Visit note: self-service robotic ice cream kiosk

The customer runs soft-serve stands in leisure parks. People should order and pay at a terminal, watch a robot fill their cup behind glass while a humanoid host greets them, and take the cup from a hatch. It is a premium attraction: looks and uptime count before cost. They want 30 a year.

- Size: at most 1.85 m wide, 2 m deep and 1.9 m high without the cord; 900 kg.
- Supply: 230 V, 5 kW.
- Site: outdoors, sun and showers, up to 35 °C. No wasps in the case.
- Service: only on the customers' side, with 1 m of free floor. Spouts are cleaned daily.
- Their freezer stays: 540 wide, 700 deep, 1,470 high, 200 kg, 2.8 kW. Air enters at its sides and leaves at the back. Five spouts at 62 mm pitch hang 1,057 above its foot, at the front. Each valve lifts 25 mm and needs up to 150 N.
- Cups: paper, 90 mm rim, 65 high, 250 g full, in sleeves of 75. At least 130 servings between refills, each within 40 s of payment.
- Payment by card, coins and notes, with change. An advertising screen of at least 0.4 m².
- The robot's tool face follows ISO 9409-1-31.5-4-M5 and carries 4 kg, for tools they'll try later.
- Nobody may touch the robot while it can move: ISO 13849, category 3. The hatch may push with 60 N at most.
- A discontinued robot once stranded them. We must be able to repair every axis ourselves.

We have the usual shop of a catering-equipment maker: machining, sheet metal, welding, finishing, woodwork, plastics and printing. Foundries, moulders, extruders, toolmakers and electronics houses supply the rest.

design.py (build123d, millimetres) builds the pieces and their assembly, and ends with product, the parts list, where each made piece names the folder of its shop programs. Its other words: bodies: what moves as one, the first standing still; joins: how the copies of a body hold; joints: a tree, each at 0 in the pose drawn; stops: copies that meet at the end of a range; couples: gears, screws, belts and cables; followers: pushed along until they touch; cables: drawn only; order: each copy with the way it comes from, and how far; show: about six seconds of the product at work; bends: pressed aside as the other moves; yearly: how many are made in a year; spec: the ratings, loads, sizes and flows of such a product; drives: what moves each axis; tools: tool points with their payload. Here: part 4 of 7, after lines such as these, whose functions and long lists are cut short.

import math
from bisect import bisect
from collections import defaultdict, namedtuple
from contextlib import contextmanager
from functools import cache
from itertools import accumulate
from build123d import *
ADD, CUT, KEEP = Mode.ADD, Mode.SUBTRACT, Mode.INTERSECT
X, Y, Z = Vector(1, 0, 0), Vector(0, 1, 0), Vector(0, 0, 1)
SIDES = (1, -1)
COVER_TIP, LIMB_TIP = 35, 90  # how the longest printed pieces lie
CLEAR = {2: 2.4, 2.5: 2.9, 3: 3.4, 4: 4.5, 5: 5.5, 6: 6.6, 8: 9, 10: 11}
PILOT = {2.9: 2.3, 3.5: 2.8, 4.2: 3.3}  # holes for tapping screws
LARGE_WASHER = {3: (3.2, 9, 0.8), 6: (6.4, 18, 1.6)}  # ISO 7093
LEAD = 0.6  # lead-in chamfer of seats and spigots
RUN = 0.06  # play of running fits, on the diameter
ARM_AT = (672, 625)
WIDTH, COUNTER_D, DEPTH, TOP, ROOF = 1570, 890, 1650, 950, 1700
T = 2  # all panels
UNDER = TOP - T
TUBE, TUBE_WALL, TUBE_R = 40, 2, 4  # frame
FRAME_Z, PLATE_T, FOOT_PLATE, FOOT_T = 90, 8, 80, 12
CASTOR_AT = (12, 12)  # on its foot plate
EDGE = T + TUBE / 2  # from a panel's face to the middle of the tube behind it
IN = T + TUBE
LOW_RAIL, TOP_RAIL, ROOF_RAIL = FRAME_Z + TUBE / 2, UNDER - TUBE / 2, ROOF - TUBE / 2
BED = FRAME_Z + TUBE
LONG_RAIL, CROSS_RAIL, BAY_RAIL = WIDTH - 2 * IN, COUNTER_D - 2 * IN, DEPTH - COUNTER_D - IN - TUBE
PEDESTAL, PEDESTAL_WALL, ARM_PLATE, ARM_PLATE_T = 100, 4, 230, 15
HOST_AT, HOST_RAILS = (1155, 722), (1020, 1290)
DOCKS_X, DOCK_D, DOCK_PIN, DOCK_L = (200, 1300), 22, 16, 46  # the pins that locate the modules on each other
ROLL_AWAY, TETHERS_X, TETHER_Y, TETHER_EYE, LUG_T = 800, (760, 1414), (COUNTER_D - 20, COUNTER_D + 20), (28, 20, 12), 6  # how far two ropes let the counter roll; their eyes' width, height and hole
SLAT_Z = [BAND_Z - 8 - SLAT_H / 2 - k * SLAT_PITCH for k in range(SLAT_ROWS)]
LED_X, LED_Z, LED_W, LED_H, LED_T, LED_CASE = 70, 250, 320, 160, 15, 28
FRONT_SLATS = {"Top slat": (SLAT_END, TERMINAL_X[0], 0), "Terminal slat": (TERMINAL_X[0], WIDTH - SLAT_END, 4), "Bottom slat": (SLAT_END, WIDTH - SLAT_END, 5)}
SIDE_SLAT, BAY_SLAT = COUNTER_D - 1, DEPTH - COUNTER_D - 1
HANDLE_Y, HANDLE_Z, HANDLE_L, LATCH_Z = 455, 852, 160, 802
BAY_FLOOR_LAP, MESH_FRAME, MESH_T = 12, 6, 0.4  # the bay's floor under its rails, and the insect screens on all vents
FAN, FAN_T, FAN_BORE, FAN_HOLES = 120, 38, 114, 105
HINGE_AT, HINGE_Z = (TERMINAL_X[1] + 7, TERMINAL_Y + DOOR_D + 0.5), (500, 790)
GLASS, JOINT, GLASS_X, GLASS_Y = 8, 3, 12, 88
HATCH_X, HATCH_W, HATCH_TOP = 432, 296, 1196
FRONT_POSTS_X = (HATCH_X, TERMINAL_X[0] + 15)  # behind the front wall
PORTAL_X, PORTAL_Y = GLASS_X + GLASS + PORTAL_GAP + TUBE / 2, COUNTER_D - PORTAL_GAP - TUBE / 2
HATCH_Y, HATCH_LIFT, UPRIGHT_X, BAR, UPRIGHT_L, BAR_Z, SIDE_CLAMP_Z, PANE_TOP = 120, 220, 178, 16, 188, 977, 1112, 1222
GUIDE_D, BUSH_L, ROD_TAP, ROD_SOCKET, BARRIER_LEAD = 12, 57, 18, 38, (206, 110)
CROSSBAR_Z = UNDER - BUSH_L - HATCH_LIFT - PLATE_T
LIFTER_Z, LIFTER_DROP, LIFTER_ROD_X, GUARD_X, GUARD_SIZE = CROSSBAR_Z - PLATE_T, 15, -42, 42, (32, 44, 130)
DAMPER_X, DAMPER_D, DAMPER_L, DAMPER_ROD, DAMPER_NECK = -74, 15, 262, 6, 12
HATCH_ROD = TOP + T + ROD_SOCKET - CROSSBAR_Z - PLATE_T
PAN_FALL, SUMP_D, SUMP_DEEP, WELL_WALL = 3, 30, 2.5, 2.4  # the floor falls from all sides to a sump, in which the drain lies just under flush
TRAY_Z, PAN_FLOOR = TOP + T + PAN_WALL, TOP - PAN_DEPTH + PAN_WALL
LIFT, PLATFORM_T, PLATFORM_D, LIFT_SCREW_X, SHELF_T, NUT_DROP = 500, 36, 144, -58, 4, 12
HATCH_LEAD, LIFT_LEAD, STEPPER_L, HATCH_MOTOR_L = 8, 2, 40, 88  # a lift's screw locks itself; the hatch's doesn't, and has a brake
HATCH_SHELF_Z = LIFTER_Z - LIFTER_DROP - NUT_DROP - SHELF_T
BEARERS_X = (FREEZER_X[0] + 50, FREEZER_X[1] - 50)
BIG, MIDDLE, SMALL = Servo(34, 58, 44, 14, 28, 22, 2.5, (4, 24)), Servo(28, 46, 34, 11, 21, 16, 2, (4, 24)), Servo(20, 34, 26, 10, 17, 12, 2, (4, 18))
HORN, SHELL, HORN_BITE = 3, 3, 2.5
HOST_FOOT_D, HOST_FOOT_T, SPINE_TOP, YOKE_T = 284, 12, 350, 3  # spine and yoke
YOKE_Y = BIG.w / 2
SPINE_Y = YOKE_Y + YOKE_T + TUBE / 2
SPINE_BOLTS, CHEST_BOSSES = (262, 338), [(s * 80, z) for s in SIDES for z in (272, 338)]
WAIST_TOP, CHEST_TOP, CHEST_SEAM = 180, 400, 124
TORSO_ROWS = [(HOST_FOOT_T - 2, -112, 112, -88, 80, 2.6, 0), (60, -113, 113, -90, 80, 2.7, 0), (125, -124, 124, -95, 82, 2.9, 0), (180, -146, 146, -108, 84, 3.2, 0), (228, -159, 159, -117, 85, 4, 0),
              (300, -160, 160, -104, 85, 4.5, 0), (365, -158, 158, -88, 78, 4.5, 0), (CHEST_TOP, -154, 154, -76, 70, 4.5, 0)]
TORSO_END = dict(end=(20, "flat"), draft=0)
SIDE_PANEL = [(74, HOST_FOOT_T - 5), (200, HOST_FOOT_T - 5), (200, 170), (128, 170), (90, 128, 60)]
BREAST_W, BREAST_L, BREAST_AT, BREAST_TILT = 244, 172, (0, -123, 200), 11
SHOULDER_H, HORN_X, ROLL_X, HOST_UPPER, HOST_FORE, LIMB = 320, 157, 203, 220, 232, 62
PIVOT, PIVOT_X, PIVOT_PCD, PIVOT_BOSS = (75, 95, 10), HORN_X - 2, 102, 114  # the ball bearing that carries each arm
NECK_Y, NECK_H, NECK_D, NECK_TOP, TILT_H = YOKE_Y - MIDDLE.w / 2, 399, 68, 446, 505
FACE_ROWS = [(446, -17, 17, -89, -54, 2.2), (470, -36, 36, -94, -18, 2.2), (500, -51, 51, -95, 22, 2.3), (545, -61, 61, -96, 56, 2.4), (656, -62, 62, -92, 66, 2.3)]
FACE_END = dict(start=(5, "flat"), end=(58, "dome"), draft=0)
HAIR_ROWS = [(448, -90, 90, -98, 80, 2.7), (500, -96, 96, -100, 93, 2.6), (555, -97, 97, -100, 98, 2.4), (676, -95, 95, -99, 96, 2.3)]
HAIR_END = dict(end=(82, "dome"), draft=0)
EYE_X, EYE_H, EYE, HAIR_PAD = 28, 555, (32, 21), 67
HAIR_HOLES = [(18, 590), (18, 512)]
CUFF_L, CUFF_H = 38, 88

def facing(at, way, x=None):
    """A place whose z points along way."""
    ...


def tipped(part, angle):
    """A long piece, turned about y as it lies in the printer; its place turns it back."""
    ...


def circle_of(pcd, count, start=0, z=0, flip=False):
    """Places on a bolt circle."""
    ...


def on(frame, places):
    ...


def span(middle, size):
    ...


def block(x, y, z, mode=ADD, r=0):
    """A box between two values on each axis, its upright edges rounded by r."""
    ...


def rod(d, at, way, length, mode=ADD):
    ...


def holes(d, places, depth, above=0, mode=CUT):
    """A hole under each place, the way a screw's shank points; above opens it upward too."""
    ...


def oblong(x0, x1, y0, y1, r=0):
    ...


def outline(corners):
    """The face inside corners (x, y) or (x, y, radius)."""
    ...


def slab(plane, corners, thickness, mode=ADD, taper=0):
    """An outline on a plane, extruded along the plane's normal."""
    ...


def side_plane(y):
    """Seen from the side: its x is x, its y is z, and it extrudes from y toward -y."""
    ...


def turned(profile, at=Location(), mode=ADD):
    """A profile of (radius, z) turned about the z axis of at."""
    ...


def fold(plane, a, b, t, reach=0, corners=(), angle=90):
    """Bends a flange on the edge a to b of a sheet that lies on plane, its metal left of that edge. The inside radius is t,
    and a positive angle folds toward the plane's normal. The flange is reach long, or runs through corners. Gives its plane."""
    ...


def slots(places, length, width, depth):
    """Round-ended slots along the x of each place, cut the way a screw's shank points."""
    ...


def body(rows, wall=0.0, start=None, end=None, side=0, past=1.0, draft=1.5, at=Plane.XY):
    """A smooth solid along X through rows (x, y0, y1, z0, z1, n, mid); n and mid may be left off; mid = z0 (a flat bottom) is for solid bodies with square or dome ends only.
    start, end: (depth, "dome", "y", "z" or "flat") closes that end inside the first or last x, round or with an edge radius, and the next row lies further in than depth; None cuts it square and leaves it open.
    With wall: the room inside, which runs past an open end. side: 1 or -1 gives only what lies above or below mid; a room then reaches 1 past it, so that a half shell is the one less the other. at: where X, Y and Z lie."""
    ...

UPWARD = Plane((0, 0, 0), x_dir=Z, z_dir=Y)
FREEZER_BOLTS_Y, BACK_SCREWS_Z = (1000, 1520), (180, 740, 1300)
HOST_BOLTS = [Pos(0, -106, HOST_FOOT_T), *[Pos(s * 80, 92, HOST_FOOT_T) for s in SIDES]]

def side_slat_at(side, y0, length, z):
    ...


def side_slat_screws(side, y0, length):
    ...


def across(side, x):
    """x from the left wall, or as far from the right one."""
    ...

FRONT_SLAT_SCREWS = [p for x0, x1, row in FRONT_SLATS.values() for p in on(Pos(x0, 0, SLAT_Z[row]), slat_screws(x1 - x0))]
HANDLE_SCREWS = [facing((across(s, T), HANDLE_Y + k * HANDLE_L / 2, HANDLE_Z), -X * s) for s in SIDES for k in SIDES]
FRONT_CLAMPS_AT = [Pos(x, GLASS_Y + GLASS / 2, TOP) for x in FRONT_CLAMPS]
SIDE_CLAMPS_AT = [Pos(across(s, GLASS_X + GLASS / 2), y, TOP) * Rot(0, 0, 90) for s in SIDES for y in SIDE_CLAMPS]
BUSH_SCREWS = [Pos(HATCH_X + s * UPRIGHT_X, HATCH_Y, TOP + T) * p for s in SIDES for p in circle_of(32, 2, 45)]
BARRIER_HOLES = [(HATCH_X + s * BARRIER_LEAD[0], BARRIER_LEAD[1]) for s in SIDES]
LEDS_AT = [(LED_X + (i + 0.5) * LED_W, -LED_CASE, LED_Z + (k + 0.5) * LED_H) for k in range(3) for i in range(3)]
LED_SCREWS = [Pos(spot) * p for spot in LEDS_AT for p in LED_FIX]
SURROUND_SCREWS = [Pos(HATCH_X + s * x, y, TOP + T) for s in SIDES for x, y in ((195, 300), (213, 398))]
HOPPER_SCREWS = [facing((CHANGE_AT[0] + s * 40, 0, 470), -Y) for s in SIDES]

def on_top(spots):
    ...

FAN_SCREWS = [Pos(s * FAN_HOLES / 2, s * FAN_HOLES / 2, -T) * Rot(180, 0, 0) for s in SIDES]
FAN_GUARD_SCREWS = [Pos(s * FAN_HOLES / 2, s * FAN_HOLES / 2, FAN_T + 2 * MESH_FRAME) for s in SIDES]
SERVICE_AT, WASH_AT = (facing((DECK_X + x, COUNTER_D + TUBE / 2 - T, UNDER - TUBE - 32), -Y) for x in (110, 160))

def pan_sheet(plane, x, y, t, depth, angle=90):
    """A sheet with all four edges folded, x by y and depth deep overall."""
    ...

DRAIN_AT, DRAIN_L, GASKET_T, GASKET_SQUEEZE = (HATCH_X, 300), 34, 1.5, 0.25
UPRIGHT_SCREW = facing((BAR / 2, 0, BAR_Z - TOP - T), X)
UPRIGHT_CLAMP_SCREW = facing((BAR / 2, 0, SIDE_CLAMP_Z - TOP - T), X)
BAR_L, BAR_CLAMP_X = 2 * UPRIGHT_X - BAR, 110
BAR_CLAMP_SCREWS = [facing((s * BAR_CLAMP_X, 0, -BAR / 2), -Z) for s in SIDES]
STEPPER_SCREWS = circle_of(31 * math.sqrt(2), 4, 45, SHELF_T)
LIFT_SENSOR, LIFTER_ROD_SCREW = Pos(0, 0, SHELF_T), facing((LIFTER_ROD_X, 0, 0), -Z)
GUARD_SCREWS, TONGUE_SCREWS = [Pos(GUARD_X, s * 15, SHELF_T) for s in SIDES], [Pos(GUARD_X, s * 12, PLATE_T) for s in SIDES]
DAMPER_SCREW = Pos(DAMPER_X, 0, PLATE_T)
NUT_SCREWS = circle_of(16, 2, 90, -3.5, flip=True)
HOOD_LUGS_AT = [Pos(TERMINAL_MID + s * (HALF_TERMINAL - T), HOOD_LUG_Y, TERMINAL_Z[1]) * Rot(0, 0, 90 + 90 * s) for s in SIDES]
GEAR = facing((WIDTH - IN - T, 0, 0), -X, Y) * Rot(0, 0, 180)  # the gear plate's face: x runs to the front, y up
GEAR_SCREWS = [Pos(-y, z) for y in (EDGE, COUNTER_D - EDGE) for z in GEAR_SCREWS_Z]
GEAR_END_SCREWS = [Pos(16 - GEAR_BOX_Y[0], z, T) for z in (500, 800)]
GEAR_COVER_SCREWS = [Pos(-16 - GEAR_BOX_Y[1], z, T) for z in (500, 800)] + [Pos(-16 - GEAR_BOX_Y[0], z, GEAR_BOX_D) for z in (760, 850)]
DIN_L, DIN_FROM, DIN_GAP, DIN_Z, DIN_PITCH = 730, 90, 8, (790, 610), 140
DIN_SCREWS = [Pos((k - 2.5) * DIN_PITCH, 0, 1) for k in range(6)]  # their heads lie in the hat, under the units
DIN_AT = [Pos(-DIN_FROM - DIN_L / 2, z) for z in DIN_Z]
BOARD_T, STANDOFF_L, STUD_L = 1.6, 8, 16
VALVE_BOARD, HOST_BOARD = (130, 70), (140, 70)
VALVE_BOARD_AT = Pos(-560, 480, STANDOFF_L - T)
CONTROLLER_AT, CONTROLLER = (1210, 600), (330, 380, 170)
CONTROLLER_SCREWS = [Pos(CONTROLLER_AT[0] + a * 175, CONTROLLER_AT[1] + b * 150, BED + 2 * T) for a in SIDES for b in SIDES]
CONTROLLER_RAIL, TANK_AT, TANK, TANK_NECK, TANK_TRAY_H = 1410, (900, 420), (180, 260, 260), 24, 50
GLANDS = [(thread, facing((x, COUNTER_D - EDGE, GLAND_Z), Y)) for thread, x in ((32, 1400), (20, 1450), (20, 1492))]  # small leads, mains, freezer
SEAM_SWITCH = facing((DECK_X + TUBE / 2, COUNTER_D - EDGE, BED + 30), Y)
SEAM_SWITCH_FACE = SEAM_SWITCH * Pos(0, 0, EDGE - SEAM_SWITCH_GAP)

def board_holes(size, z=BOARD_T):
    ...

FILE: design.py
def make_bay_floor():
    """Shuts the freezer bay below. It is welded under the rails and notched round the foot plates; its holes lead only into the bearers, to the freezer's bolts."""
    front, back, reach = COUNTER_D + TUBE - BAY_FLOOR_LAP, DEPTH - IN + BAY_FLOOR_LAP, FOOT_PLATE + T + 2.5
    with BuildPart() as floor:
        block(span(WIDTH / 2, LONG_RAIL + 2 * BAY_FLOOR_LAP), (front, back), (FRAME_Z - T, FRAME_Z))
        for side in SIDES:
            for y in ((COUNTER_D, COUNTER_D + reach - T), (DEPTH - reach, DEPTH)):
                block((across(side, 0), across(side, reach)), y, (FRAME_Z - T, FRAME_Z), CUT, r=6)
        holes(17, [Pos(x, y, FRAME_Z) for x in BEARERS_X for y in FREEZER_BOLTS_Y], T)
    return floor.part

def make_service_tab():
    """Carries the service key and the wash button under the deck, where they are reached only with the counter rolled away."""
    (x0, y, z), x1 = SERVICE_AT.position, WASH_AT.position.X
    with BuildPart() as tab:
        slab(side_plane(y + T), [(x0 - 28, z - 28, 6), (x1 + 28, z - 28, 6), (x1 + 28, UNDER - TUBE), (x0 - 28, UNDER - TUBE)], T)
        holes(22.4, [SERVICE_AT, WASH_AT], T)
    return tab.part


def make_tank_tray():
    """Holds the waste tank in its place, and catches what is spilt; its corners are welded shut."""
    with BuildPart() as tray:
        pan_sheet(Plane.XY, span(0, TANK[0] + 12), span(0, TANK[1] + 12), T, TANK_TRAY_H)
    return tray.part


def make_controller():
    (x, y), (w, d, h) = CONTROLLER_AT, CONTROLLER
    with BuildPart() as controller:
        block(span(x, w), span(y, d), (BED + T, BED + T + h), r=4)
        block(span(x, w + 40), span(y, d - 50), (BED + T, BED + 2 * T))
        slots([facing((x, y + d / 2, BED + 40 + 16 * k), Y) for k in range(7)], 200, 6, 3)
        holes(CLEAR[4], CONTROLLER_SCREWS, T)
    return controller.part


def make_waste_tank():
    """With its cap, which takes the hose and carries a float switch."""
    w, l, h = TANK
    with BuildPart() as tank:
        block(span(0, w), span(0, l), (0, h), r=20)
        rod(52, (0, 0, h), Z, TANK_NECK)
        block(span(0, w - 4), span(0, l - 4), (2, h - 2), CUT, r=18)
        rod(40, (0, 0, h - 10), Z, TANK_NECK + 6, CUT)
        rod(17, (0, 0, h), Z, TANK_NECK, CUT)
        rod(8, (15, 0, h + TANK_NECK - 2), -Z, 80)
    return tank.part


def make_fan():
    """It stands between its two guards, the outer one of which lies on z = 0."""
    back = MESH_FRAME + FAN_T
    with BuildPart() as fan:
        block(span(0, FAN), span(0, FAN), (MESH_FRAME, back), r=6)
        rod(FAN_BORE, (0, 0, 0), Z, back, CUT)
        rod(50, (0, 0, back), -Z, FAN_T - 2)
        for size in ((FAN - 2, 5), (5, FAN - 2)):  # struts
            block(span(0, size[0]), span(0, size[1]), (back - 4, back))
        holes(4, FAN_SCREWS, T + MESH_FRAME + 10)
        holes(4, FAN_GUARD_SCREWS, MESH_FRAME + 10)
    return fan.part


def make_fan_guard():
    """Keeps fingers and insects out; its mesh stands 6 off the fan (ISO 13857 asks 2). The woven wire is drawn as a sheet"""
    with BuildPart() as guard:
        block(span(0, FAN), span(0, FAN), (0, MESH_FRAME), r=6)
        rod(FAN_BORE, (0, 0, 0), Z, MESH_FRAME - MESH_T, CUT)
        holes(CLEAR[4], circle_of(FAN_HOLES * math.sqrt(2), 4, 45, MESH_FRAME), MESH_FRAME)
    return guard.part


def make_earth_stud():
    """Weld stud M6 with its nuts and cable lug."""
    with BuildPart() as stud:
        turned([(0, 0), (4, 0), (4, 1), (3, 1), (3, 3), (6, 3), (6, 13), (3, 13), (3, STUD_L), (0, STUD_L)])
    return stud.part


def make_stop_button():
    with BuildPart() as button:
        turned([(0, -45), (11, -45), (11, 0), (15, 0), (15, 12), (8, 12), (8, 18), (20, 18), (20, 30, 6), (0, 30)])
    return button.part


def make_reset_button():
    with BuildPart() as button:
        turned([(0, -45), (11, -45), (11, 0), (15, 0), (15, 9, 2), (11, 9), (11, 11), (0, 11)])
    return button.part


# ======================================================================================================
# Host
# ======================================================================================================
def servo_at(at, axis, along):
    """A servo's place: its horn points along axis, and its case runs along."""
    return facing(at, axis, Vector(along).cross(Vector(axis)))


def fixing_screws(s, place, toward, wall):
    """The two screws that hold a servo by its broad side, through a wall that lies toward."""
    side = 1 if Plane(place).x_dir.dot(Vector(toward)) > 0 else -1
    return [place * facing((side * (s.w / 2 + wall), y, 0), X * side) for y in s.fix]


def horn_screws(s, length, rear=False):
    """Screws of that length, which stop short of the servo's case."""
    reach = s.t / 2 + HORN + length - HORN_BITE
    return circle_of(s.pcd, 2, 45, -reach, flip=True) if rear else circle_of(s.pcd, 4, 45, reach)


@cache
def make_servo(s):
    with BuildPart() as case:
        block(span(0, s.w), (-s.end, s.l - s.end), span(0, s.t), r=2)
        rod(6 + RUN, (0, 0, -s.t / 2), Z, s.t, CUT)
        for side in SIDES:
            holes(s.screw, fixing_screws(s, Pos(), X * side, 0), 6)
    return case.part


@cache
def make_horn(s):
    """The output shaft with its horn and idler."""
    with BuildPart() as horn:
        rod(6, (0, 0, -s.t / 2 - 1), Z, s.t + 2)
        for side in SIDES:
            rod(s.horn, (0, 0, side * (s.t / 2 + 0.05)), Z * side, HORN - 0.05)
        holes(s.screw, horn_screws(s, HORN_BITE) + horn_screws(s, HORN_BITE, True), HORN - 0.05)
    return horn.part


PITCH_SERVOS = {s: servo_at((s * (HORN_X - HORN - BIG.t / 2), 0, SHOULDER_H), X * s, -Z) for s in SIDES}
PAN_SERVO = servo_at((0, NECK_Y, NECK_H - HORN - MIDDLE.t / 2), Z, X)
TILT_SERVO = servo_at((0, NECK_Y, TILT_H), X, -Z)
ROLL_SERVO = servo_at((0, 0, 0), -Y, -Z)  # in the frames of the shoulder block and the upper arm, on the roll axis
ELBOW_SERVO = servo_at((0, 0, 0), X, Z)  # on the elbow's axis; the forearm is drawn hanging straight down from it
WRIST_SERVO = servo_at((0, 0, HORN + SMALL.t / 2 - HOST_FORE), -Z, Y)
BLOCK_PITCH_SERVO = servo_at((HORN_X - HORN - BIG.t / 2 - ROLL_X, 0, 0), X, -Z)
YOKE_SCREWS = {s: fixing_screws(BIG, PITCH_SERVOS[s], Y, YOKE_T) for s in SIDES}
SPINE_SCREWS = [facing((0, YOKE_Y + YOKE_T + TUBE_WALL, z), Y) for z in SPINE_BOLTS]
CHEST_SCREWS = [facing((x, YOKE_Y + YOKE_T + 4, z), Y) for x, z in CHEST_BOSSES]
WAIST_SCREWS = [Pos(0, -66, HOST_FOOT_T + 5), *[Pos(s * 48, 50, HOST_FOOT_T + 5) for s in SIDES]]
HAIR_SCREWS = [facing((s * 24, HAIR_PAD + 5, 580), Y) for s in SIDES]
HOST_BOARD_AT = facing((0, YOKE_Y + YOKE_T - STANDOFF_L - 4, 300), -Y)
LENS_AT = facing((0, -82, 384), -Y)
PIVOT_SCREWS = [p for s in SIDES for p in on(facing((s * (PIVOT_X + PIVOT[2]), 0, SHOULDER_H), X * s), circle_of(PIVOT_PCD, 4, 45))]
TONGUE_WALL, BLOCK_WALL, FORK_IN = 3, 7, BIG.t / 2 + HORN
BLOCK_SCREWS, FORK_SCREWS = on(BLOCK_PITCH_SERVO, horn_screws(BIG, 10)), horn_screws(BIG, 6) + horn_screws(BIG, 6, True)
CUFF_SCREWS, NECK_SCREWS = on(WRIST_SERVO, horn_screws(SMALL, 8)), on(PAN_SERVO, horn_screws(MIDDLE, 8))
HAND_SCREW = facing((15, 0, 8 - HOST_FORE - CUFF_L), X)
BRACKET_SCREWS = [Pos(0, NECK_Y + s * 21.5, NECK_TOP + 4) for s in SIDES]


def make_host_foot():
    with BuildPart() as foot:
        rod(HOST_FOOT_D, (0, 0, 0), Z, HOST_FOOT_T)
        holes(CLEAR[6], HOST_BOLTS, HOST_FOOT_T)
        holes(4, WAIST_SCREWS, 5 + HOST_FOOT_T)
        rod(26, (0, -30, 0), Z, HOST_FOOT_T, CUT)
    return foot.part


def make_yoke():
    """Carries the servos of neck and shoulders, the board and the chest"""
    plane, low = side_plane(YOKE_Y + YOKE_T), 246
    with BuildPart() as yoke:
        slab(plane, [(-146, low), (146, low), (146, 348, 8), (50, 356), (40, 388, 5), (-40, 388, 5), (-50, 356), (-146, 348, 8)], YOKE_T)
        fold(plane, (-146, low), (146, low), YOKE_T, 18)
        holes(CLEAR[2.5], YOKE_SCREWS[1] + YOKE_SCREWS[-1], YOKE_T)
        holes(CLEAR[2], fixing_screws(MIDDLE, PAN_SERVO, Y, YOKE_T), YOKE_T)
        holes(CLEAR[5], SPINE_SCREWS, TUBE_WALL + YOKE_T)
        holes(4, CHEST_SCREWS, 4 + YOKE_T)
        holes(4.2, on(HOST_BOARD_AT, board_holes(HOST_BOARD, 0)), STANDOFF_L + 4)
    return yoke.part


@cache
def torso(wall=0):
    return body(TORSO_ROWS, wall, at=UPWARD, **TORSO_END)


@cache
def waist_shell():
    with BuildPart() as shell:
        add(torso())
        block(span(0, 400), span(0, 400), (HOST_FOOT_T, WAIST_TOP), KEEP)
        add(torso(SHELL), mode=CUT)
    return shell.part


def side_panel_outline(side):
    return [(side * x, *rest) for x, *rest in SIDE_PANEL]


def make_waist():
    with BuildPart() as floor:
        add(torso(SHELL / 2))
        block(span(0, 140), span(0, 400), (HOST_FOOT_T, HOST_FOOT_T + 5), KEEP)
        block(span(0, 70), (-50, SPINE_Y + 27), (0, 30), CUT, r=4)
    with BuildPart() as waist:
        add(waist_shell())
        for side in SIDES:
            slab(side_plane(150), side_panel_outline(side), 300, CUT)
        add(floor.part)
        holes(CLEAR[4], WAIST_SCREWS, 5)
    return waist.part


def make_side_panel(side):
    with BuildPart() as panel:
        add(waist_shell())
        slab(side_plane(150), side_panel_outline(side), 300, KEEP)
    return panel.part


@cache
def chest_shell(side):
    """The front half (-1) or the back half (1); four screws draw both against the yoke, and round the shoulders' bearings."""
    foot = (YOKE_Y + YOKE_T) * (side > 0)
    with BuildPart() as room:
        add(torso(SHELL + 1.5))
        holes(13, [facing((x, foot, z), -Y * side) for x, z in CHEST_BOSSES], 150)
        holes(PIVOT_BOSS, [facing((end * (PIVOT_X + PIVOT[2]), 0, SHOULDER_H), X * end) for end in SIDES], PIVOT[2] + SHELL)
    with BuildPart() as chest:
        add(torso())
        rod(PIVOT_BOSS, (-PIVOT_X - PIVOT[2], 0, SHOULDER_H), X, 2 * (PIVOT_X + PIVOT[2]))
        if side < 0:
            with BuildPart(mode=Mode.PRIVATE) as breast:
                with BuildSketch(Plane(BREAST_AT, x_dir=X, z_dir=(0, math.cos(math.radians(BREAST_TILT)), -math.sin(math.radians(BREAST_TILT))))):
                    with Locations((0, -BREAST_L / 2)):
                        RectangleRounded(BREAST_W, BREAST_L, 30)
                extrude(amount=40)
                fillet(breast.faces().sort_by(Axis.Y)[0].edges(), 7)
            add(breast.part)
            rod(28, LENS_AT.position, Y, 14)
        block(span(0, 400), (0, side * 200), (WAIST_TOP + 0.3, NECK_H), KEEP)
        add(room.part, mode=CUT)
        rod(NECK_D + 4, (0, NECK_Y, CHEST_TOP - 12), Z, 30, CUT)
        rod(80, (0, NECK_Y, CHEST_TOP - 14), Z, 11.5, CUT)  # round the neck's servo
        for end in SIDES:
            rod(PIVOT[1], (end * PIVOT_X, 0, SHOULDER_H), X * end, 15, CUT)
            rod(PIVOT[1] - 6, (end * PIVOT_X, 0, SHOULDER_H), -X * end, 15, CUT)
            block((end * 140, end * PIVOT_X), span(0, BIG.w + 4), (SHOULDER_H - 48, SHOULDER_H), CUT)  # round the servo
        holes(PILOT[2.9], PIVOT_SCREWS, 11)
        if side < 0:
            holes(PILOT[3.5], CHEST_SCREWS, 42)
            holes(20.3, [LENS_AT], 30)
        else:
            holes(4, CHEST_SCREWS, 4)
            holes(8, CHEST_SCREWS, 0, 80)
    return chest.part


def make_chest(side, x):
    """The part of a shell between two x. The printer takes no whole one"""
    with BuildPart() as part:
        add(chest_shell(side))
        block(x, span(0, 400), (0, CHEST_TOP), KEEP)
    return part.part


def make_neck_ring():
    with BuildPart() as ring:
        turned([(NECK_D / 2 + 2, 0), (50, 0), (50, 11, 4), (NECK_D / 2 + 2, 11)])
    return ring.part


def make_lens():
    with BuildPart() as lens:
        turned([(0, 1.5), (11, 1.5), (11, 0), (10, 0), (10, -16), (0, -16)])
    return lens.part


def make_shoulder_block():
    """Runs in the shoulder's bearing, is turned by the pitch servo and holds the roll servo; its origin is on the roll axis, x outward."""
    root, outer, half = HORN_X - ROLL_X, BIG.w / 2 + BLOCK_WALL + 2, FORK_IN - 0.5
    hub, neck = PIVOT[0] / 2 - 0.1, PIVOT_X + PIVOT[2] - HORN_X
    with BuildPart() as shoulder:
        turned([(0, 0), (BIG.horn / 2 + 1, 0), (BIG.horn / 2 + 1, -2), (hub - LEAD, -2), (hub, LEAD - 2), (hub, neck), (hub + 3, neck), (hub + 3, neck + 7), (0, neck + 7)], facing((root, 0, 0), X))
        slab(side_plane(half), [(root + neck + 4.5, -46), (outer, -46, 6), (outer, 32, 22), (root + neck + 4.5, 38)], 2 * half)
        block((root + neck + 7.5, BIG.w / 2), span(0, BIG.t + 0.6), (-46, BIG.end + 4), CUT)
        slab(side_plane(half), [(-15, -46), (15, -46), (15, 15, 14.9), (-15, 15, 14.9)], 2 * half, CUT)
        holes(CLEAR[2.5], BLOCK_SCREWS, 10 - HORN_BITE)
        holes(5.4, BLOCK_SCREWS, 0, 80)
        holes(CLEAR[2.5], fixing_screws(BIG, ROLL_SERVO, X, BLOCK_WALL), BLOCK_WALL)
        holes(5.2, fixing_screws(BIG, ROLL_SERVO, X, BLOCK_WALL), 0, 3)
        block((root + neck + 7.5, -6), span(0, 10), (0, 29), CUT)
        rod(9, (root - 2, 0, 24), X, neck + 10, CUT)
    return shoulder.part


def make_host_upper_arm(side):
    """A fork on the roll servo above, and a tongue for the elbow's servo below."""
    half, elbow, tongue = LIMB / 2, -HOST_UPPER, FORK_IN - 0.5
    servo = Pos(0, 0, elbow) * ELBOW_SERVO
    with BuildPart() as arm:
        slab(side_plane(half), [(-half + 2, elbow + 32), (half - 2, elbow + 32), (half - 2, -60), (26, 27, 25), (-26, 27, 25), (-half + 2, -60)], LIMB)
        block(span(0, LIMB - 4), span(0, LIMB), (elbow, 40), KEEP, r=9)
        block(span(0, LIMB), span(0, 2 * FORK_IN), (-56, 40), CUT)
        slab(Plane.YZ.offset(-half), [(0, elbow + 32), (-half, elbow + 47), (-half, elbow + 32)], LIMB, CUT)
        block(span(0, 2 * tongue), span(0, BIG.w + 2 * TONGUE_WALL), (elbow - 15, elbow + 50), r=2)
        rod(38, (0, 4, elbow + 66), X * side, half + 20)
        block(span(0, BIG.t + 0.6), (-BIG.w / 2 - 0.4, BIG.w / 2), (elbow - 15, elbow + 56), CUT)
        block(span(0, LIMB - 4 - 2 * SHELL), span(0, LIMB - 2 * SHELL), (elbow + 54, -62), CUT, r=6)
        slab(Plane.YZ.offset(-half), [(-15, elbow - 15), (15, elbow - 15), (15, elbow + 15, 14.9), (-15, elbow + 15, 14.9)], LIMB, CUT)
        rod(24, (0, 0, -56), -Z, 8, CUT)
        block(span(0, 8), (-half, 0), (elbow - 15, elbow - 2), CUT)
        holes(4, [facing((side * (half - 2), s * 8, -76), X * side) for s in SIDES], SHELL)
        holes(CLEAR[2.5], on(ROLL_SERVO, FORK_SCREWS), 6 - HORN_BITE)
        holes(5.2, on(ROLL_SERVO, FORK_SCREWS), 0, 5)
        holes(CLEAR[2.5], fixing_screws(BIG, servo, Y, TONGUE_WALL), TONGUE_WALL)
    return tipped(arm.part, LIMB_TIP)


def make_host_forearm():
    half = LIMB / 2
    with BuildPart() as forearm:
        slab(Plane.YZ.offset(-half), [(-29, 1 - HOST_FORE), (29, 1 - HOST_FORE), (29, 29, 28.9), (-29, 29, 28.9)], LIMB)
        block(span(0, LIMB), span(0, 58), (-HOST_FORE, 40), KEEP, r=5)
        block(span(0, 2 * FORK_IN), span(0, LIMB), (-34, 40), CUT)
        block(span(0, LIMB - 2 * SHELL), span(0, 58 - 2 * SHELL), (-HOST_FORE, -39), CUT, r=3)
        block((SMALL.w / 2, half - 1), (-12, 27), (1 - HOST_FORE, 34 - HOST_FORE))
        rod(14, (0, 10, -34), -Z, 6, CUT)
        holes(CLEAR[2.5], on(ELBOW_SERVO, FORK_SCREWS), 6 - HORN_BITE)
        holes(5.2, on(ELBOW_SERVO, FORK_SCREWS), 0, 5)
        holes(CLEAR[2], fixing_screws(SMALL, WRIST_SERVO, X, 5), 5)
        holes(4.6, fixing_screws(SMALL, WRIST_SERVO, X, 5), 0, 20)
    return forearm.part


def make_cuff():
    """The heel of the hand; a cross screw holds the fingers' tenon in it."""
    top = -HOST_FORE
    with BuildPart() as cuff:
        loft([Plane.XY.offset(top - z) * outline(oblong(*span(0, w), *span(0, h), 12)) for z, w, h in ((0, 58, 62), (14, 50, CUFF_H), (CUFF_L, 34, CUFF_H))], ruled=True)
        block(span(0, 20), span(0, 60), (top - CUFF_L, top - CUFF_L + 16), CUT)
        holes(CLEAR[2], CUFF_SCREWS, 8 - HORN_BITE)
        holes(4.6, CUFF_SCREWS, 0, CUFF_L)
        holes(CLEAR[3], [HAND_SCREW], 6)
        holes(6.4, [HAND_SCREW], 0, 12)
    return cuff.part


def digit(root, heading, lengths, curl):
    """A finger of three segments with round knuckles, curling about the y of its root."""
    place = root * Rot(heading, 0, 0)
    for k, length in enumerate(lengths):
        place = place * Rot(0, curl, 0)
        with Locations(place):
            with Locations(Rot(90, 0, 0)):
                Cylinder(9.5 - k, 15 - k)
        slab(Plane(place * Pos(0, 0, -length + 3)), oblong(*span(0, 16 - k), *span(0, 17 - k), 5), length - 6)
        place = place * Pos(0, 0, -length)
    with Locations(place * Pos(0, 0, 3)):
        Sphere(6.8)


def make_hand(side):
    """Palm, four fingers and a thumb, which is toward -y. They are in one and don't move"""
    top = -HOST_FORE - CUFF_L
    with BuildPart() as hand:
        block(span(0, 19.6), span(0, 59.6), (top, top + 14))
        block(span(0, 26), span(0, 82), (top - 30, top), r=7)
        for y, length in ((-31, 26), (-10.5, 29), (10.5, 27), (31, 22)):
            digit(Pos(0, y, top - 33), 0, (length, length - 4, length - 6), side * 17)
        digit(Pos(0, -40, top - 13), -52, (24, 20, 17), side * 6)
        holes(PILOT[2.9], [HAND_SCREW], 26)
    return hand.part


def neck_pocket(floor):
    block(span(0, MIDDLE.t + 0.6), (NECK_Y - MIDDLE.w / 2 - 0.4, NECK_Y + MIDDLE.w / 2), (floor, TILT_H + 12), CUT)


def make_neck():
    with BuildPart() as neck:
        turned([(0, NECK_H), (NECK_D / 2, NECK_H), (NECK_D / 2, NECK_TOP - 14), (26, NECK_TOP), (0, NECK_TOP)], Pos(0, NECK_Y, 0))
        neck_pocket(NECK_SCREWS[0].position.Z)
        holes(CLEAR[2], NECK_SCREWS, 8 - HORN_BITE)
        holes(PILOT[2.9], BRACKET_SCREWS, 16)
        rod(13, (-20, NECK_Y, NECK_H), Z, 26, CUT)
        holes(7, [facing((s * NECK_D / 2, NECK_Y, NECK_H + 24), X * s) for s in SIDES], 4)
    return neck.part


def make_neck_bracket():
    """Holds the tilt servo, and comes off to free the neck's screws"""
    with BuildPart() as bracket:
        rod(52, (0, NECK_Y, NECK_TOP), Z, 4)
        block(span(0, MIDDLE.t + 5), span(NECK_Y, MIDDLE.w + 2 * TONGUE_WALL), (NECK_TOP, TILT_H + 12), r=2)
        neck_pocket(NECK_TOP)
        slab(Plane.YZ.offset(-25), [(NECK_Y - 11.5, TILT_H - 11.5, 11.4), (NECK_Y + 11.5, TILT_H - 11.5, 11.4), (NECK_Y + 11.5, TILT_H + 12), (NECK_Y - 11.5, TILT_H + 12)], 50, CUT)
        holes(CLEAR[2], fixing_screws(MIDDLE, TILT_SERVO, Y, TONGUE_WALL), TONGUE_WALL)
        holes(CLEAR[3], BRACKET_SCREWS, 4)
        rod(8, (0, NECK_Y, 458), -Y, 30, CUT)
    return bracket.part


EYES_AT = [facing((s * EYE_X, -89, EYE_H), (s * 0.25, -1, 0), (1, s * 0.25, 0)) for s in SIDES]
HEAD_SCREWS = on(TILT_SERVO, horn_screws(MIDDLE, 8) + horn_screws(MIDDLE, 8, True))


def make_head():
    """Face and skull, with a fork inside that stands on the tilt servo."""
    cheek = MIDDLE.t / 2 + HORN
    with BuildPart() as room:
        add(body(FACE_ROWS, SHELL, at=UPWARD, **FACE_END))
        for side in SIDES:
            slab(Plane.YZ.offset(side * cheek), [(NECK_Y - 16, TILT_H - 15, 14), (NECK_Y + 16, TILT_H - 15, 14), (NECK_Y + 30, 700), (NECK_Y - 30, 700)], side * (8 - HORN_BITE), CUT)
        holes(14, HAIR_SCREWS, 24)
        for eye in EYES_AT:
            slab(Plane(eye).offset(-9), oblong(*span(0, EYE[0] + 6), *span(0, EYE[1] + 6), 9), 30, CUT)
    with BuildPart() as head:
        add(body(FACE_ROWS, at=UPWARD, **FACE_END))
        loft([Plane.XY.offset(z) * outline([(-w, -88), (0, y, r), (w, -88)]) for z, w, y, r in ((504, 13, -98, 3), (516, 14, -108, 3), (562, 7, -96, 3))], ruled=True)  # nose
        holes(12, [p * Pos(0, 0, -5) for p in HAIR_SCREWS], 12, mode=ADD)
        add(room.part, mode=CUT)
        block(span(0, 2 * cheek), (-54, 80), (440, 524), CUT)
        block(span(0, 100), (-54, 80), (440, 486), CUT)
        for eye in EYES_AT:
            slab(Plane(eye).offset(-4), oblong(*span(0, EYE[0] + 0.4), *span(0, EYE[1] + 0.4), 8), 30, CUT)
        holes(7, EYES_AT, 12)
        holes(CLEAR[2], HEAD_SCREWS, 8 - HORN_BITE)
        holes(4.6, HEAD_SCREWS, 0, 50)
        holes(PILOT[3.5], HAIR_SCREWS, 20)
    return head.part


def make_eye():
    with BuildPart() as eye:
        block(span(0, EYE[0]), span(0, EYE[1]), (-4, 0), r=8)
    return eye.part


@cache
def hair_shell():
    with BuildPart() as room:
        add(body(HAIR_ROWS, SHELL + 1, at=UPWARD, **HAIR_END))
        holes(13, HAIR_SCREWS, 5, 50)
    with BuildPart() as hair:
        add(body(HAIR_ROWS, at=UPWARD, **HAIR_END))
        add(room.part, mode=CUT)
        slab(side_plane(-20), [(-66, 430), (66, 430), (66, 642, 62), (-66, 642, 62)], 120, CUT)
        slab(Plane.YZ.offset(-120), [(-120, 420), (120, 420), (120, 514), (30, 492, 200), (-120, 440)], 240, CUT)
        holes(5, [facing((s * 100, y, z), X * s) for s in SIDES for y, z in HAIR_HOLES], 24)
        holes(4, HAIR_SCREWS, 5)
        holes(8, HAIR_SCREWS, 0, 40)
    return hair.part


def make_hair(side):
    """The printer takes one half at a time; they are bonded along the parting"""
    with BuildPart() as half:
        add(hair_shell())
        block((0, side * 200), span(0, 400), (0, 800), KEEP)
    return half.part


# ======================================================================================================
# Layout: where each copy goes, what it moves with, and in which order it is fitted
# ======================================================================================================
PLACES, BODIES, JOINS, ORDER, JOINTS, DRIVES, COUPLES, STOPS = defaultdict(list), defaultdict(list, frame=[]), [], [], [], [], [], []
bench = [ORDER]
BACK_WAY = Y * 900  # the counter is open behind; it is unlatched and rolled away from the freezer bay for filling, cleaning and service
# Machine screws, and the castors' stems, go in with food-grade thread locker.


def new_copy(piece, place, moves_with):
    PLACES[piece].append(place)
    BODIES[moves_with].append(f"{piece}-{len(PLACES[piece])}")
    return BODIES[moves_with][-1]


def step(copies, way, travel, **how):
    """way: where the copies come from, or a list of straight moves from their place outward."""
    bench[-1].append({"put": list(copies), **(how or ({"path": way} if isinstance(way, list) else {"from": way, "travel": travel}))})


def put(piece, places=Pos(), moves_with="frame", way=Z, travel=60, join=(), **how):
    """Fits one copy or several; join: (other copy, kind), ..."""
    copies = [new_copy(piece, place, moves_with) for place in (places if isinstance(places, list) else [places])]
    step(copies, way, travel, **how)
    JOINS.extend([copy, other, kind] for copy in copies for other, kind in join)
    return copies if isinstance(places, list) else copies[0]


def put_unit(parts, place, way, travel):
    """Fits the parts (piece, what it moves with) of one bought unit together."""
    copies = [new_copy(piece, place, moves_with) for piece, moves_with in parts]
    step(copies, way, travel)
    return copies


def out_of(place):
    return Plane(place).z_dir


def way_in(frame, way):
    return (frame * Pos(way)).position - frame.position


def fasten(piece, places, moves_with="frame", out=0, then=()):
    """Drives screws, each along its own axis; then: the moves that bring it there, from so far out."""
    by_way = defaultdict(list)
    for place in places:
        by_way[tuple(round(v, 6) for v in out_of(place))].append(place)
    out = out or float(piece.rpartition("x")[2]) + 2
    for way, row in by_way.items():
        put(piece, row, moves_with, [Vector(way) * out, *then] if then else Vector(way), out)


def panel_nut(d, place, moves_with="frame"):
    """Behind the panel on whose face place lies."""
    put(f"Panel nut M{d}", place * Pos(0, 0, -T - 4), moves_with, -out_of(place), 50)


def welded(*copies):
    return [(copy, "weld") for copy in copies]


@contextmanager
def group(name, way, travel=0, **more):
    """What is put inside is built on the bench, and then fitted as one."""
    bench.append([])
    yield
    ORDER.append({"group": name, "steps": bench.pop()})
    step([f"@{name}"], way, travel)
    bench[-1][-1].update(more)


def joint(name, kind, parent, place, limits=None, axis=Z, **more):
    """A joint at the origin of place, about or along one of its axes; the body that it moves has its name."""
    JOINTS.append({"name": name, "type": kind, "on": parent, "moves": name, "at": place.position, "axis": way_in(place, axis), **({"range": limits} if limits else {}), **more})


def drive(name, by, rated, peak, speed, brake=False):
    DRIVES.append({"joint": name, "by": by, "rated": rated, "peak": peak, "speed": speed, "brake": brake})


def along_y(x, y, z):
    return Pos(x, y, z) * Rot(0, 0, 90)


def upright(x, y, z, holes_toward=Y):
    return facing((x, y, z), holes_toward, Z)


def module_posts(front, back, posts):
    """Four posts on foot plates, by (side, y)."""
    corner = {}
    for (side, y), (piece, toward) in zip([(s, y) for y in (front, back) for s in SIDES], posts):
        inward = 1 if y == front else -1
        plate = put("Foot plate", Pos(across(side, T + 2 + FOOT_PLATE / 2), y + inward * (FOOT_PLATE - TUBE + 4) / 2, FRAME_Z - FOOT_T) * Rot(0, 0, {(1, 1): 90, (1, -1): 180, (-1, 1): 0, (-1, -1): 270}[side, inward]))
        corner[side, y] = put(piece, upright(across(side, EDGE), y, FRAME_Z, toward), join=welded(plate))
    return corner


def module_rails(corner, level, z, side_rails, dock=None):
    """Four rails between those posts, by (level, side); dock: the side that meets the other module."""
    (front, back), rails = sorted({y for _, y in corner}), {}
    for name, y in (("front", front), ("back", back)):
        piece, turn = ("Dock rail", 90) if name == dock else ("Long rail", 0)
        rails[level, name] = put(piece, Pos(IN, y, z) * Rot(turn, 0, 0), join=welded(corner[1, y], corner[-1, y]))
    for side, piece in zip(SIDES, side_rails):
        rails[level, side] = put(piece, along_y(across(side, EDGE), front + TUBE / 2, z), join=welded(corner[side, front], corner[side, back]))
    return rails


def fit_castors(front, back):
    places = [place * Pos(*CASTOR_AT, FOOT_T - FRAME_Z) * Rot(0, 0, 45) for place in PLACES["Foot plate"][-4:]]
    put(front, places[:2], way=-Z, travel=30)
    put(back, places[2:], way=-Z, travel=30)


# ---- Counter: one MIG weldment. Its plates and rails are drilled through the worktop's holes after welding, and then it is powder-coated ----
post = module_posts(EDGE, COUNTER_D - EDGE, [("Drilled post", -X), ("Counter post", Y)] * 2)
rail = module_rails(post, "low", LOW_RAIL, ["Cross rail"] * 2, "back")
put("Dock bush", [facing((x, COUNTER_D - T, LOW_RAIL), Y) for x in DOCKS_X], way=Y, join=welded(rail["low", "back"]))
low_rails = [put("Cross rail", along_y(x, IN, LOW_RAIL), join=welded(rail["low", "front"], rail["low", "back"])) for x in (ARM_AT[0] - 95, ARM_AT[0] + 95, CONTROLLER_RAIL)]
put("Pedestal foot", Pos(*ARM_AT, BED), join=welded(*low_rails[:2]))
front_posts = put("Hatch post", [upright(x, EDGE, BED) for x in FRONT_POSTS_X], join=welded(rail["low", "front"]))
put("Floor", travel=TOP, join=welded(low_rails[2], *rail.values()))
put("Tank tray", Pos(*TANK_AT, BED + T), join=welded("Floor-1"))
rail |= module_rails(post, "top", TOP_RAIL, ["Right clamp rail", "Left clamp rail"])
JOINS += [[rail["top", "front"], copy, "weld"] for copy in front_posts]
host_rails = [put("Cross rail", along_y(x, IN, TOP_RAIL), join=welded(rail["top", "front"], rail["top", "back"])) for x in HOST_RAILS]
put("Host plate", Pos(*HOST_AT, UNDER - PLATE_T), join=welded(*host_rails))
put("Pedestal", upright(*ARM_AT, BED + PLATE_T), join=welded("Pedestal foot-1"))
put("Arm plate", Pos(*ARM_AT, UNDER - ARM_PLATE_T), join=welded("Pedestal-1"))
put("Gland plate", way=Y, join=welded(post[1, COUNTER_D - EDGE]))
put("Switch tab", way=Y, join=welded(rail["low", "back"]))
put("Tether eye", [Pos(x, TETHER_Y[0], BED) for x in TETHERS_X], way=[Z * 5, BACK_WAY], join=welded(rail["low", "back"]))
put("Front wall", way=-Y, join=welded(rail["low", "front"], *front_posts))
for side, name in ((-1, "Left wall"), (1, "Right wall")):
    put(name, way=X * side, travel=80, join=welded(rail["low", side], post[side, EDGE], post[side, COUNTER_D - EDGE], "Front wall-1"))
SHELF_AT = Pos(HATCH_X, HATCH_Y, HATCH_SHELF_Z)
put("Hatch shelf", SHELF_AT, way=Y, join=welded("Hatch post-1"))
put("Worktop", travel=200, join=welded("Front wall-1", *(rail["top", k] for k in ("front", "back", 1, -1))))
roof_posts = put("Roof post", [upright(across(s, PORTAL_X), PORTAL_Y, TOP, Y * s) for s in SIDES], join=welded("Worktop-1"))
put("Roof bearer", Pos(PORTAL_X, PORTAL_Y, ROOF_RAIL) * Rot(90, 0, 0), join=welded(*roof_posts))
put("LED case", way=-Y, join=welded("Front wall-1"))
put("Terminal body", way=-Y, join=welded("Front wall-1"))  # above that wall its edge only lies on the worktop's band, and is sealed there with silicone, which isn't drawn
put("Hinge side", way=-Y, join=welded("Front wall-1", "Worktop-1", "Terminal body-1"))
put("Lock strip", way=-Y, join=welded("Terminal body-1"))
for place, side in zip(HOOD_LUGS_AT, ("Hinge side-1", "Terminal body-1")):
    put("Body lug", place * Pos(0, 0, -LUG_T), way=-Y, join=welded(side))
put("Hinge pin", [Pos(*HINGE_AT, z) for z in HINGE_Z], way=X, join=welded("Hinge side-1"))
put("Earth stud", Pos(1470, COUNTER_D - EDGE, BED), way=[Z * 20, BACK_WAY], join=welded(rail["low", "back"]))
fit_castors("Swivel castor", "Braked castor")

# ---- Slats, handles and LED wall ----
for side in SIDES:
    for z in SLAT_Z:
        slat = put("Side slat", side_slat_at(side, 0, SIDE_SLAT, z), way=X * side)
        put("Slat corner", Pos(across(side, 0), 0, z) * Rot(0, 90 + 90 * side, 0), way=-Y, join=[(slat, "glue")])
    fasten("Tapping screw 4.2x13", side_slat_screws(side, 0, SIDE_SLAT), out=70, then=[BACK_WAY])
    put("Handle", Pos(across(side, 0), HANDLE_Y, HANDLE_Z) * Rot(0, 0, 90 - 90 * side), way=X * side)
for name, (x0, x1, row) in FRONT_SLATS.items():
    put(name, Pos(x0, 0, SLAT_Z[row]), way=-Y)
fasten("Tapping screw 4.2x13", FRONT_SLAT_SCREWS)
fasten("Screw M5x12", HANDLE_SCREWS, out=70, then=[BACK_WAY])
for spot in LEDS_AT:
    put("Lit LED module" if spot[0] > LED_X + LED_W else "LED module", Pos(spot), way=-Y)
fasten("Screw M3x8", LED_SCREWS, out=90, then=[X * 60, BACK_WAY])
foot_clamps = put("Foot clamp", FRONT_CLAMPS_AT + SIDE_CLAMPS_AT)
fasten("Screw M6x12", [p * facing((0, 0, -T), -Z) for p in FRONT_CLAMPS_AT], out=80, then=[X * 60, BACK_WAY])

for side, pair in zip(SIDES, (SIDE_CLAMPS_AT[:2], SIDE_CLAMPS_AT[2:])):
    fasten("Screw M6x12", [p * facing((0, 0, -T - TUBE_WALL), -Z) for p in pair], out=90, then=[X * -80 * side, BACK_WAY])

# ---- Electrics ----
DIN_UNITS = [[("Mains terminal", 54, 84, 60), ("Leakage breaker", 36, 84, 72), ("Breaker", 18, 84, 72), ("Breaker", 18, 84, 72), ("Breaker", 18, 84, 72), ("Contactor", 45, 84, 86), ("Contactor", 45, 84, 86),
              ("Supply 24 V", 63, 125, 114), ("Supply 12 V", 86, 125, 128), ("Supply 5 V", 86, 125, 128), *[("Drive contactor", 45, 84, 86)] * 2, ("Hold limiter", 18, 84, 72), ("Earth terminal", 24, 60, 48)],
             [*[("Safety relay", 22.5, 100, 114)] * 3, ("Stepper driver", 34, 118, 76), ("Stepper driver", 34, 118, 76), ("Stepper driver", 34, 118, 76), ("Network switch", 30, 110, 80), ("Computer", 60, 130, 120), ("LED receiver", 30, 110, 80), ("Amplifier", 36, 90, 60),
              ("Valve buffer", 60, 100, 116), *[("Fuse block", 72, 90, 60)] * 3]]
DIN_SIZES = {name: size for row in DIN_UNITS for name, *size in row}
with group("gear plate", [-X * 60, Y * 900]):
    put("Gear plate", GEAR)
    put("Standoff", on(GEAR * VALVE_BOARD_AT, board_holes(VALVE_BOARD, -STANDOFF_L)), way=X, travel=12, join=[("Gear plate-1", "press")])
    put("Valve board", GEAR * VALVE_BOARD_AT, way=-X)
    fasten("Screw M3x8", on(GEAR * VALVE_BOARD_AT, board_holes(VALVE_BOARD)))
    for place, row in zip(on(GEAR, DIN_AT), DIN_UNITS):
        din_rail, x = put("DIN rail", place, way=-X), DIN_L / 2 - DIN_GAP
        fasten("Tapping screw 4.2x9.5", on(place, DIN_SCREWS))
        for name, width, *_ in row:
            put(name, place * Pos(x - width / 2, 0), way=-X, travel=20, join=[(din_rail, "snap")])
            x -= width + DIN_GAP
            if name.startswith("Supply") or name in ("Contactor", "Drive contactor", "Network switch", "Computer", "Valve buffer"):  # keeps the heavy units from creeping; its steel claw, which bites the rail, isn't drawn
                put("End stop", place * Pos(x + DIN_GAP / 2, 0), way=-X, travel=20, join=[(din_rail, "snap")])
    put("Gear end", GEAR, way=-Y)
    fasten("Tapping screw 4.2x9.5", on(GEAR, GEAR_END_SCREWS))
fasten("Tapping screw 4.2x9.5", on(GEAR, GEAR_SCREWS), out=230, then=[BACK_WAY])
put("Gear cover", GEAR, way=[-X * 10, BACK_WAY])
fasten("Tapping screw 4.2x9.5", on(GEAR, GEAR_COVER_SCREWS))
for thread, place in GLANDS:
    put(f"Gland M{thread}", place, way=Y)
    put(f"Panel nut M{thread}", place * Pos(0, 0, -T - 4), way=[-Y * 20, -X * 260, BACK_WAY])
put("Panel nut M12", SEAM_SWITCH * Pos(0, 0, -SHELF_T - 4), way=[-Y * 20, Z * 60, BACK_WAY])
put("Seam switch", SEAM_SWITCH_FACE, way=Y)
put("Panel nut M12", SEAM_SWITCH, way=Y)
put("Coin hopper", way=Y, travel=900)
fasten("Screw M4x10", HOPPER_SCREWS)
put("Arm controller", way=Y, travel=600)
fasten("Tapping screw 4.2x9.5", CONTROLLER_SCREWS)
put("Waste tank", Pos(*TANK_AT, BED + 2 * T), way=[Z * (TANK_TRAY_H + 5), Y * 700], join=[("Tank tray-1", "rests")])


# ---- Hatch and cup lifts ----
def fit_stepper(place, slide, kind, way):
    """A stepper under its plate, whose screw moves the slide."""
    motor, screw = put_unit([(f"{kind} motor", "frame"), (f"{kind} screw", f"{slide} screw")], place, way, 0)
    fasten("Screw M3x8", on(place, STEPPER_SCREWS), out=12, then=[Y * 60, BACK_WAY])
    joint(f"{slide} screw", "hinge", "frame", place)
    return motor, screw


def fit_sensor(place, reach, then=()):
    """Between two nuts, looking up at the slide in its lowest place."""
    put("Sensor", place * Pos(0, 0, reach), way=[-Z * 40, *then])
    put("Panel nut M12", place, way=[Z * 30, *then])
    put("Panel nut M12", place * Pos(0, 0, -SHELF_T - 4), way=[-Z * 50, *then])


def lead_screw(slide, screw, nut, lead):
    COUPLES.append({"follows": f"{slide} screw", "drive": slide, "ratio": -360 / lead, "between": [screw, nut], "unit": True})


UPRIGHTS_AT = [Pos(HATCH_X + s * UPRIGHT_X, HATCH_Y, TOP + T) * Rot(0, 0, 90 - 90 * s) for s in SIDES]
BAR_AT, CROSSBAR_AT, LIFTER_AT = (Pos(HATCH_X, HATCH_Y, z) for z in (BAR_Z, CROSSBAR_Z, LIFTER_Z))
OVER_THE_SCREW = [Z * 262, Y * 250, -Z * 300, -X * 60, BACK_WAY]
hatch_motor, hatch_screw = fit_stepper(SHELF_AT, "hatch lift", "Hatch", [-Z * 280, BACK_WAY])
put("Guard lock", SHELF_AT, way=[-Z * 5, BACK_WAY])
fasten("Screw M4x10", on(SHELF_AT, GUARD_SCREWS), then=[BACK_WAY])
put("Lifter rod", SHELF_AT * Pos(LIFTER_ROD_X, 0, SHELF_T), way=Y, travel=900)
fasten("Screw M6x16", [SHELF_AT * LIFTER_ROD_SCREW], then=[BACK_WAY])
put_unit([("Damper", "frame"), ("Damper rod", "hatch")], SHELF_AT * Pos(DAMPER_X, 0), [-Z * 50, BACK_WAY], 0)
put("Panel nut M12", SHELF_AT * Pos(DAMPER_X, 0, SHELF_T), way=[Z * 45, BACK_WAY])
with group("hatch lifter", OVER_THE_SCREW):
    lifter = put("Lifter", LIFTER_AT, "hatch lift")
    hatch_nut = put("Hatch nut", LIFTER_AT, "hatch lift", -Z)
    fasten("Screw M3x10", on(LIFTER_AT, NUT_SCREWS), "hatch lift")
LIFTER_STOP = CROSSBAR_AT * Pos(LIFTER_ROD_X, 0, HATCH_LIFT)
lifter_stop = put("Large washer M6", LIFTER_STOP, way=[Z * 10, Y * 250, -Z * 300, BACK_WAY])
fasten("Screw M6x12", [LIFTER_STOP * Pos(0, 0, LARGE_WASHER[6][2])], then=[Y * 250, -Z * 300, BACK_WAY])
with group("hatch crossbar", OVER_THE_SCREW):
    put("Crossbar", CROSSBAR_AT, "hatch")
    put("Lock tongue", CROSSBAR_AT, "hatch", -Z)
    fasten("Screw M4x12", on(CROSSBAR_AT, TONGUE_SCREWS), "hatch")
fasten("Screw M4x16", [CROSSBAR_AT * DAMPER_SCREW], "hatch", then=[BACK_WAY])
with group("surround", Z, 60):
    put("Surround")
    put("Hatch sill", join=welded("Surround-1"))
    put("Grommet 10", on(Pos(0, 0, T), on_top(BARRIER_HOLES)))
fasten("Tapping screw 2.9x9.5", SURROUND_SCREWS)
DRAIN = Pos(*DRAIN_AT, PAN_FLOOR + GASKET_T - GASKET_SQUEEZE)
with group("drip pan", Z, 80):
    put("Drip pan", join=[("Surround-1", "rests")])
    put("Drain gasket", Pos(*DRAIN_AT, PAN_FLOOR))
    put("Drain", DRAIN)
    put("Panel nut M20", Pos(*DRAIN_AT, PAN_FLOOR - WELL_WALL - 4), way=-Z)
put("Tray", join=[("Drip pan-1", "rests")])
bushes = put("Guide bush", [Pos(HATCH_X + s * UPRIGHT_X, HATCH_Y, UNDER) for s in SIDES], way=[-Z * 70, -X * 60, BACK_WAY])
fasten("Button screw M4x10", BUSH_SCREWS)
with group("hatch carrier", Z, 320):
    put("Hatch bar", BAR_AT, "hatch")
    for side, place in zip(SIDES, UPRIGHTS_AT):
        put("Upright", place, "hatch", X * side)
        put("Hatch rod", place * Pos(0, 0, ROD_SOCKET - HATCH_ROD), "hatch", -Z)
        put("Light receiver" if side > 0 else "Light emitter", Pos(place.position), "hatch", X * side)
        fasten("Button screw M5x25", [place * UPRIGHT_SCREW * Pos(0, 0, T)], "hatch")
    hatch_clamps = put("Foot clamp", [BAR_AT * Pos(s * BAR_CLAMP_X, 0, BAR / 2) for s in SIDES], "hatch")
    hatch_clamps += put("Foot clamp", [facing((HATCH_X + s * BAR_L / 2, HATCH_Y, SIDE_CLAMP_Z), -X * s, Z) for s in SIDES], "hatch")
    fasten("Button screw M6x25", on(BAR_AT, BAR_CLAMP_SCREWS) + [place * UPRIGHT_CLAMP_SCREW for place in UPRIGHTS_AT], "hatch")
    put("Hatch pane", Pos(HATCH_X, HATCH_Y - GLASS / 2), "hatch", travel=260, join=[(c, "clamp") for c in hatch_clamps])
fasten("Screw M6x20", [CROSSBAR_AT * facing((s * UPRIGHT_X, 0, 0), -Z) for s in SIDES], "hatch", then=[-X * 60, BACK_WAY])
# The hatch lies loose on the lifter: it shuts by its own 46 N, and until it is shut it can be lifted off a hand with or without power; let go, it sinks on its damper with 0.05 J. The light barrier sends it up again.
# Going up, the driver's current is limited to the rated 80 N, which leaves 30 N at the pane's edge. Once shut it is locked, without power too, until the solenoid frees it for a pick-up.
joint("hatch lift", "slide", "frame", LIFTER_AT, [-LIFTER_DROP, HATCH_LIFT])
joint("hatch", "slide", "frame", CROSSBAR_AT, [0, HATCH_LIFT])
FOLLOWERS = [{"joint": "hatch", "between": ["Crossbar-1", lifter], "toward": -1}]
drive("hatch lift", [hatch_motor, hatch_screw], 80, 150, 100, True)
lead_screw("hatch lift", hatch_screw, hatch_nut, HATCH_LEAD)
STOPS += [{"joint": "hatch", "at": 0, "between": ["Upright-1", "Surround-1"]}, {"joint": "hatch", "at": HATCH_LIFT, "between": ["Crossbar-1", bushes[0]]},
          {"joint": "hatch lift", "at": -LIFTER_DROP, "between": [hatch_nut, hatch_motor]}, {"joint": "hatch lift", "at": HATCH_LIFT, "between": [lifter, lifter_stop]}]

BENDS, PAST_THE_PORTAL = [], [-Y * 100, Z * 800]
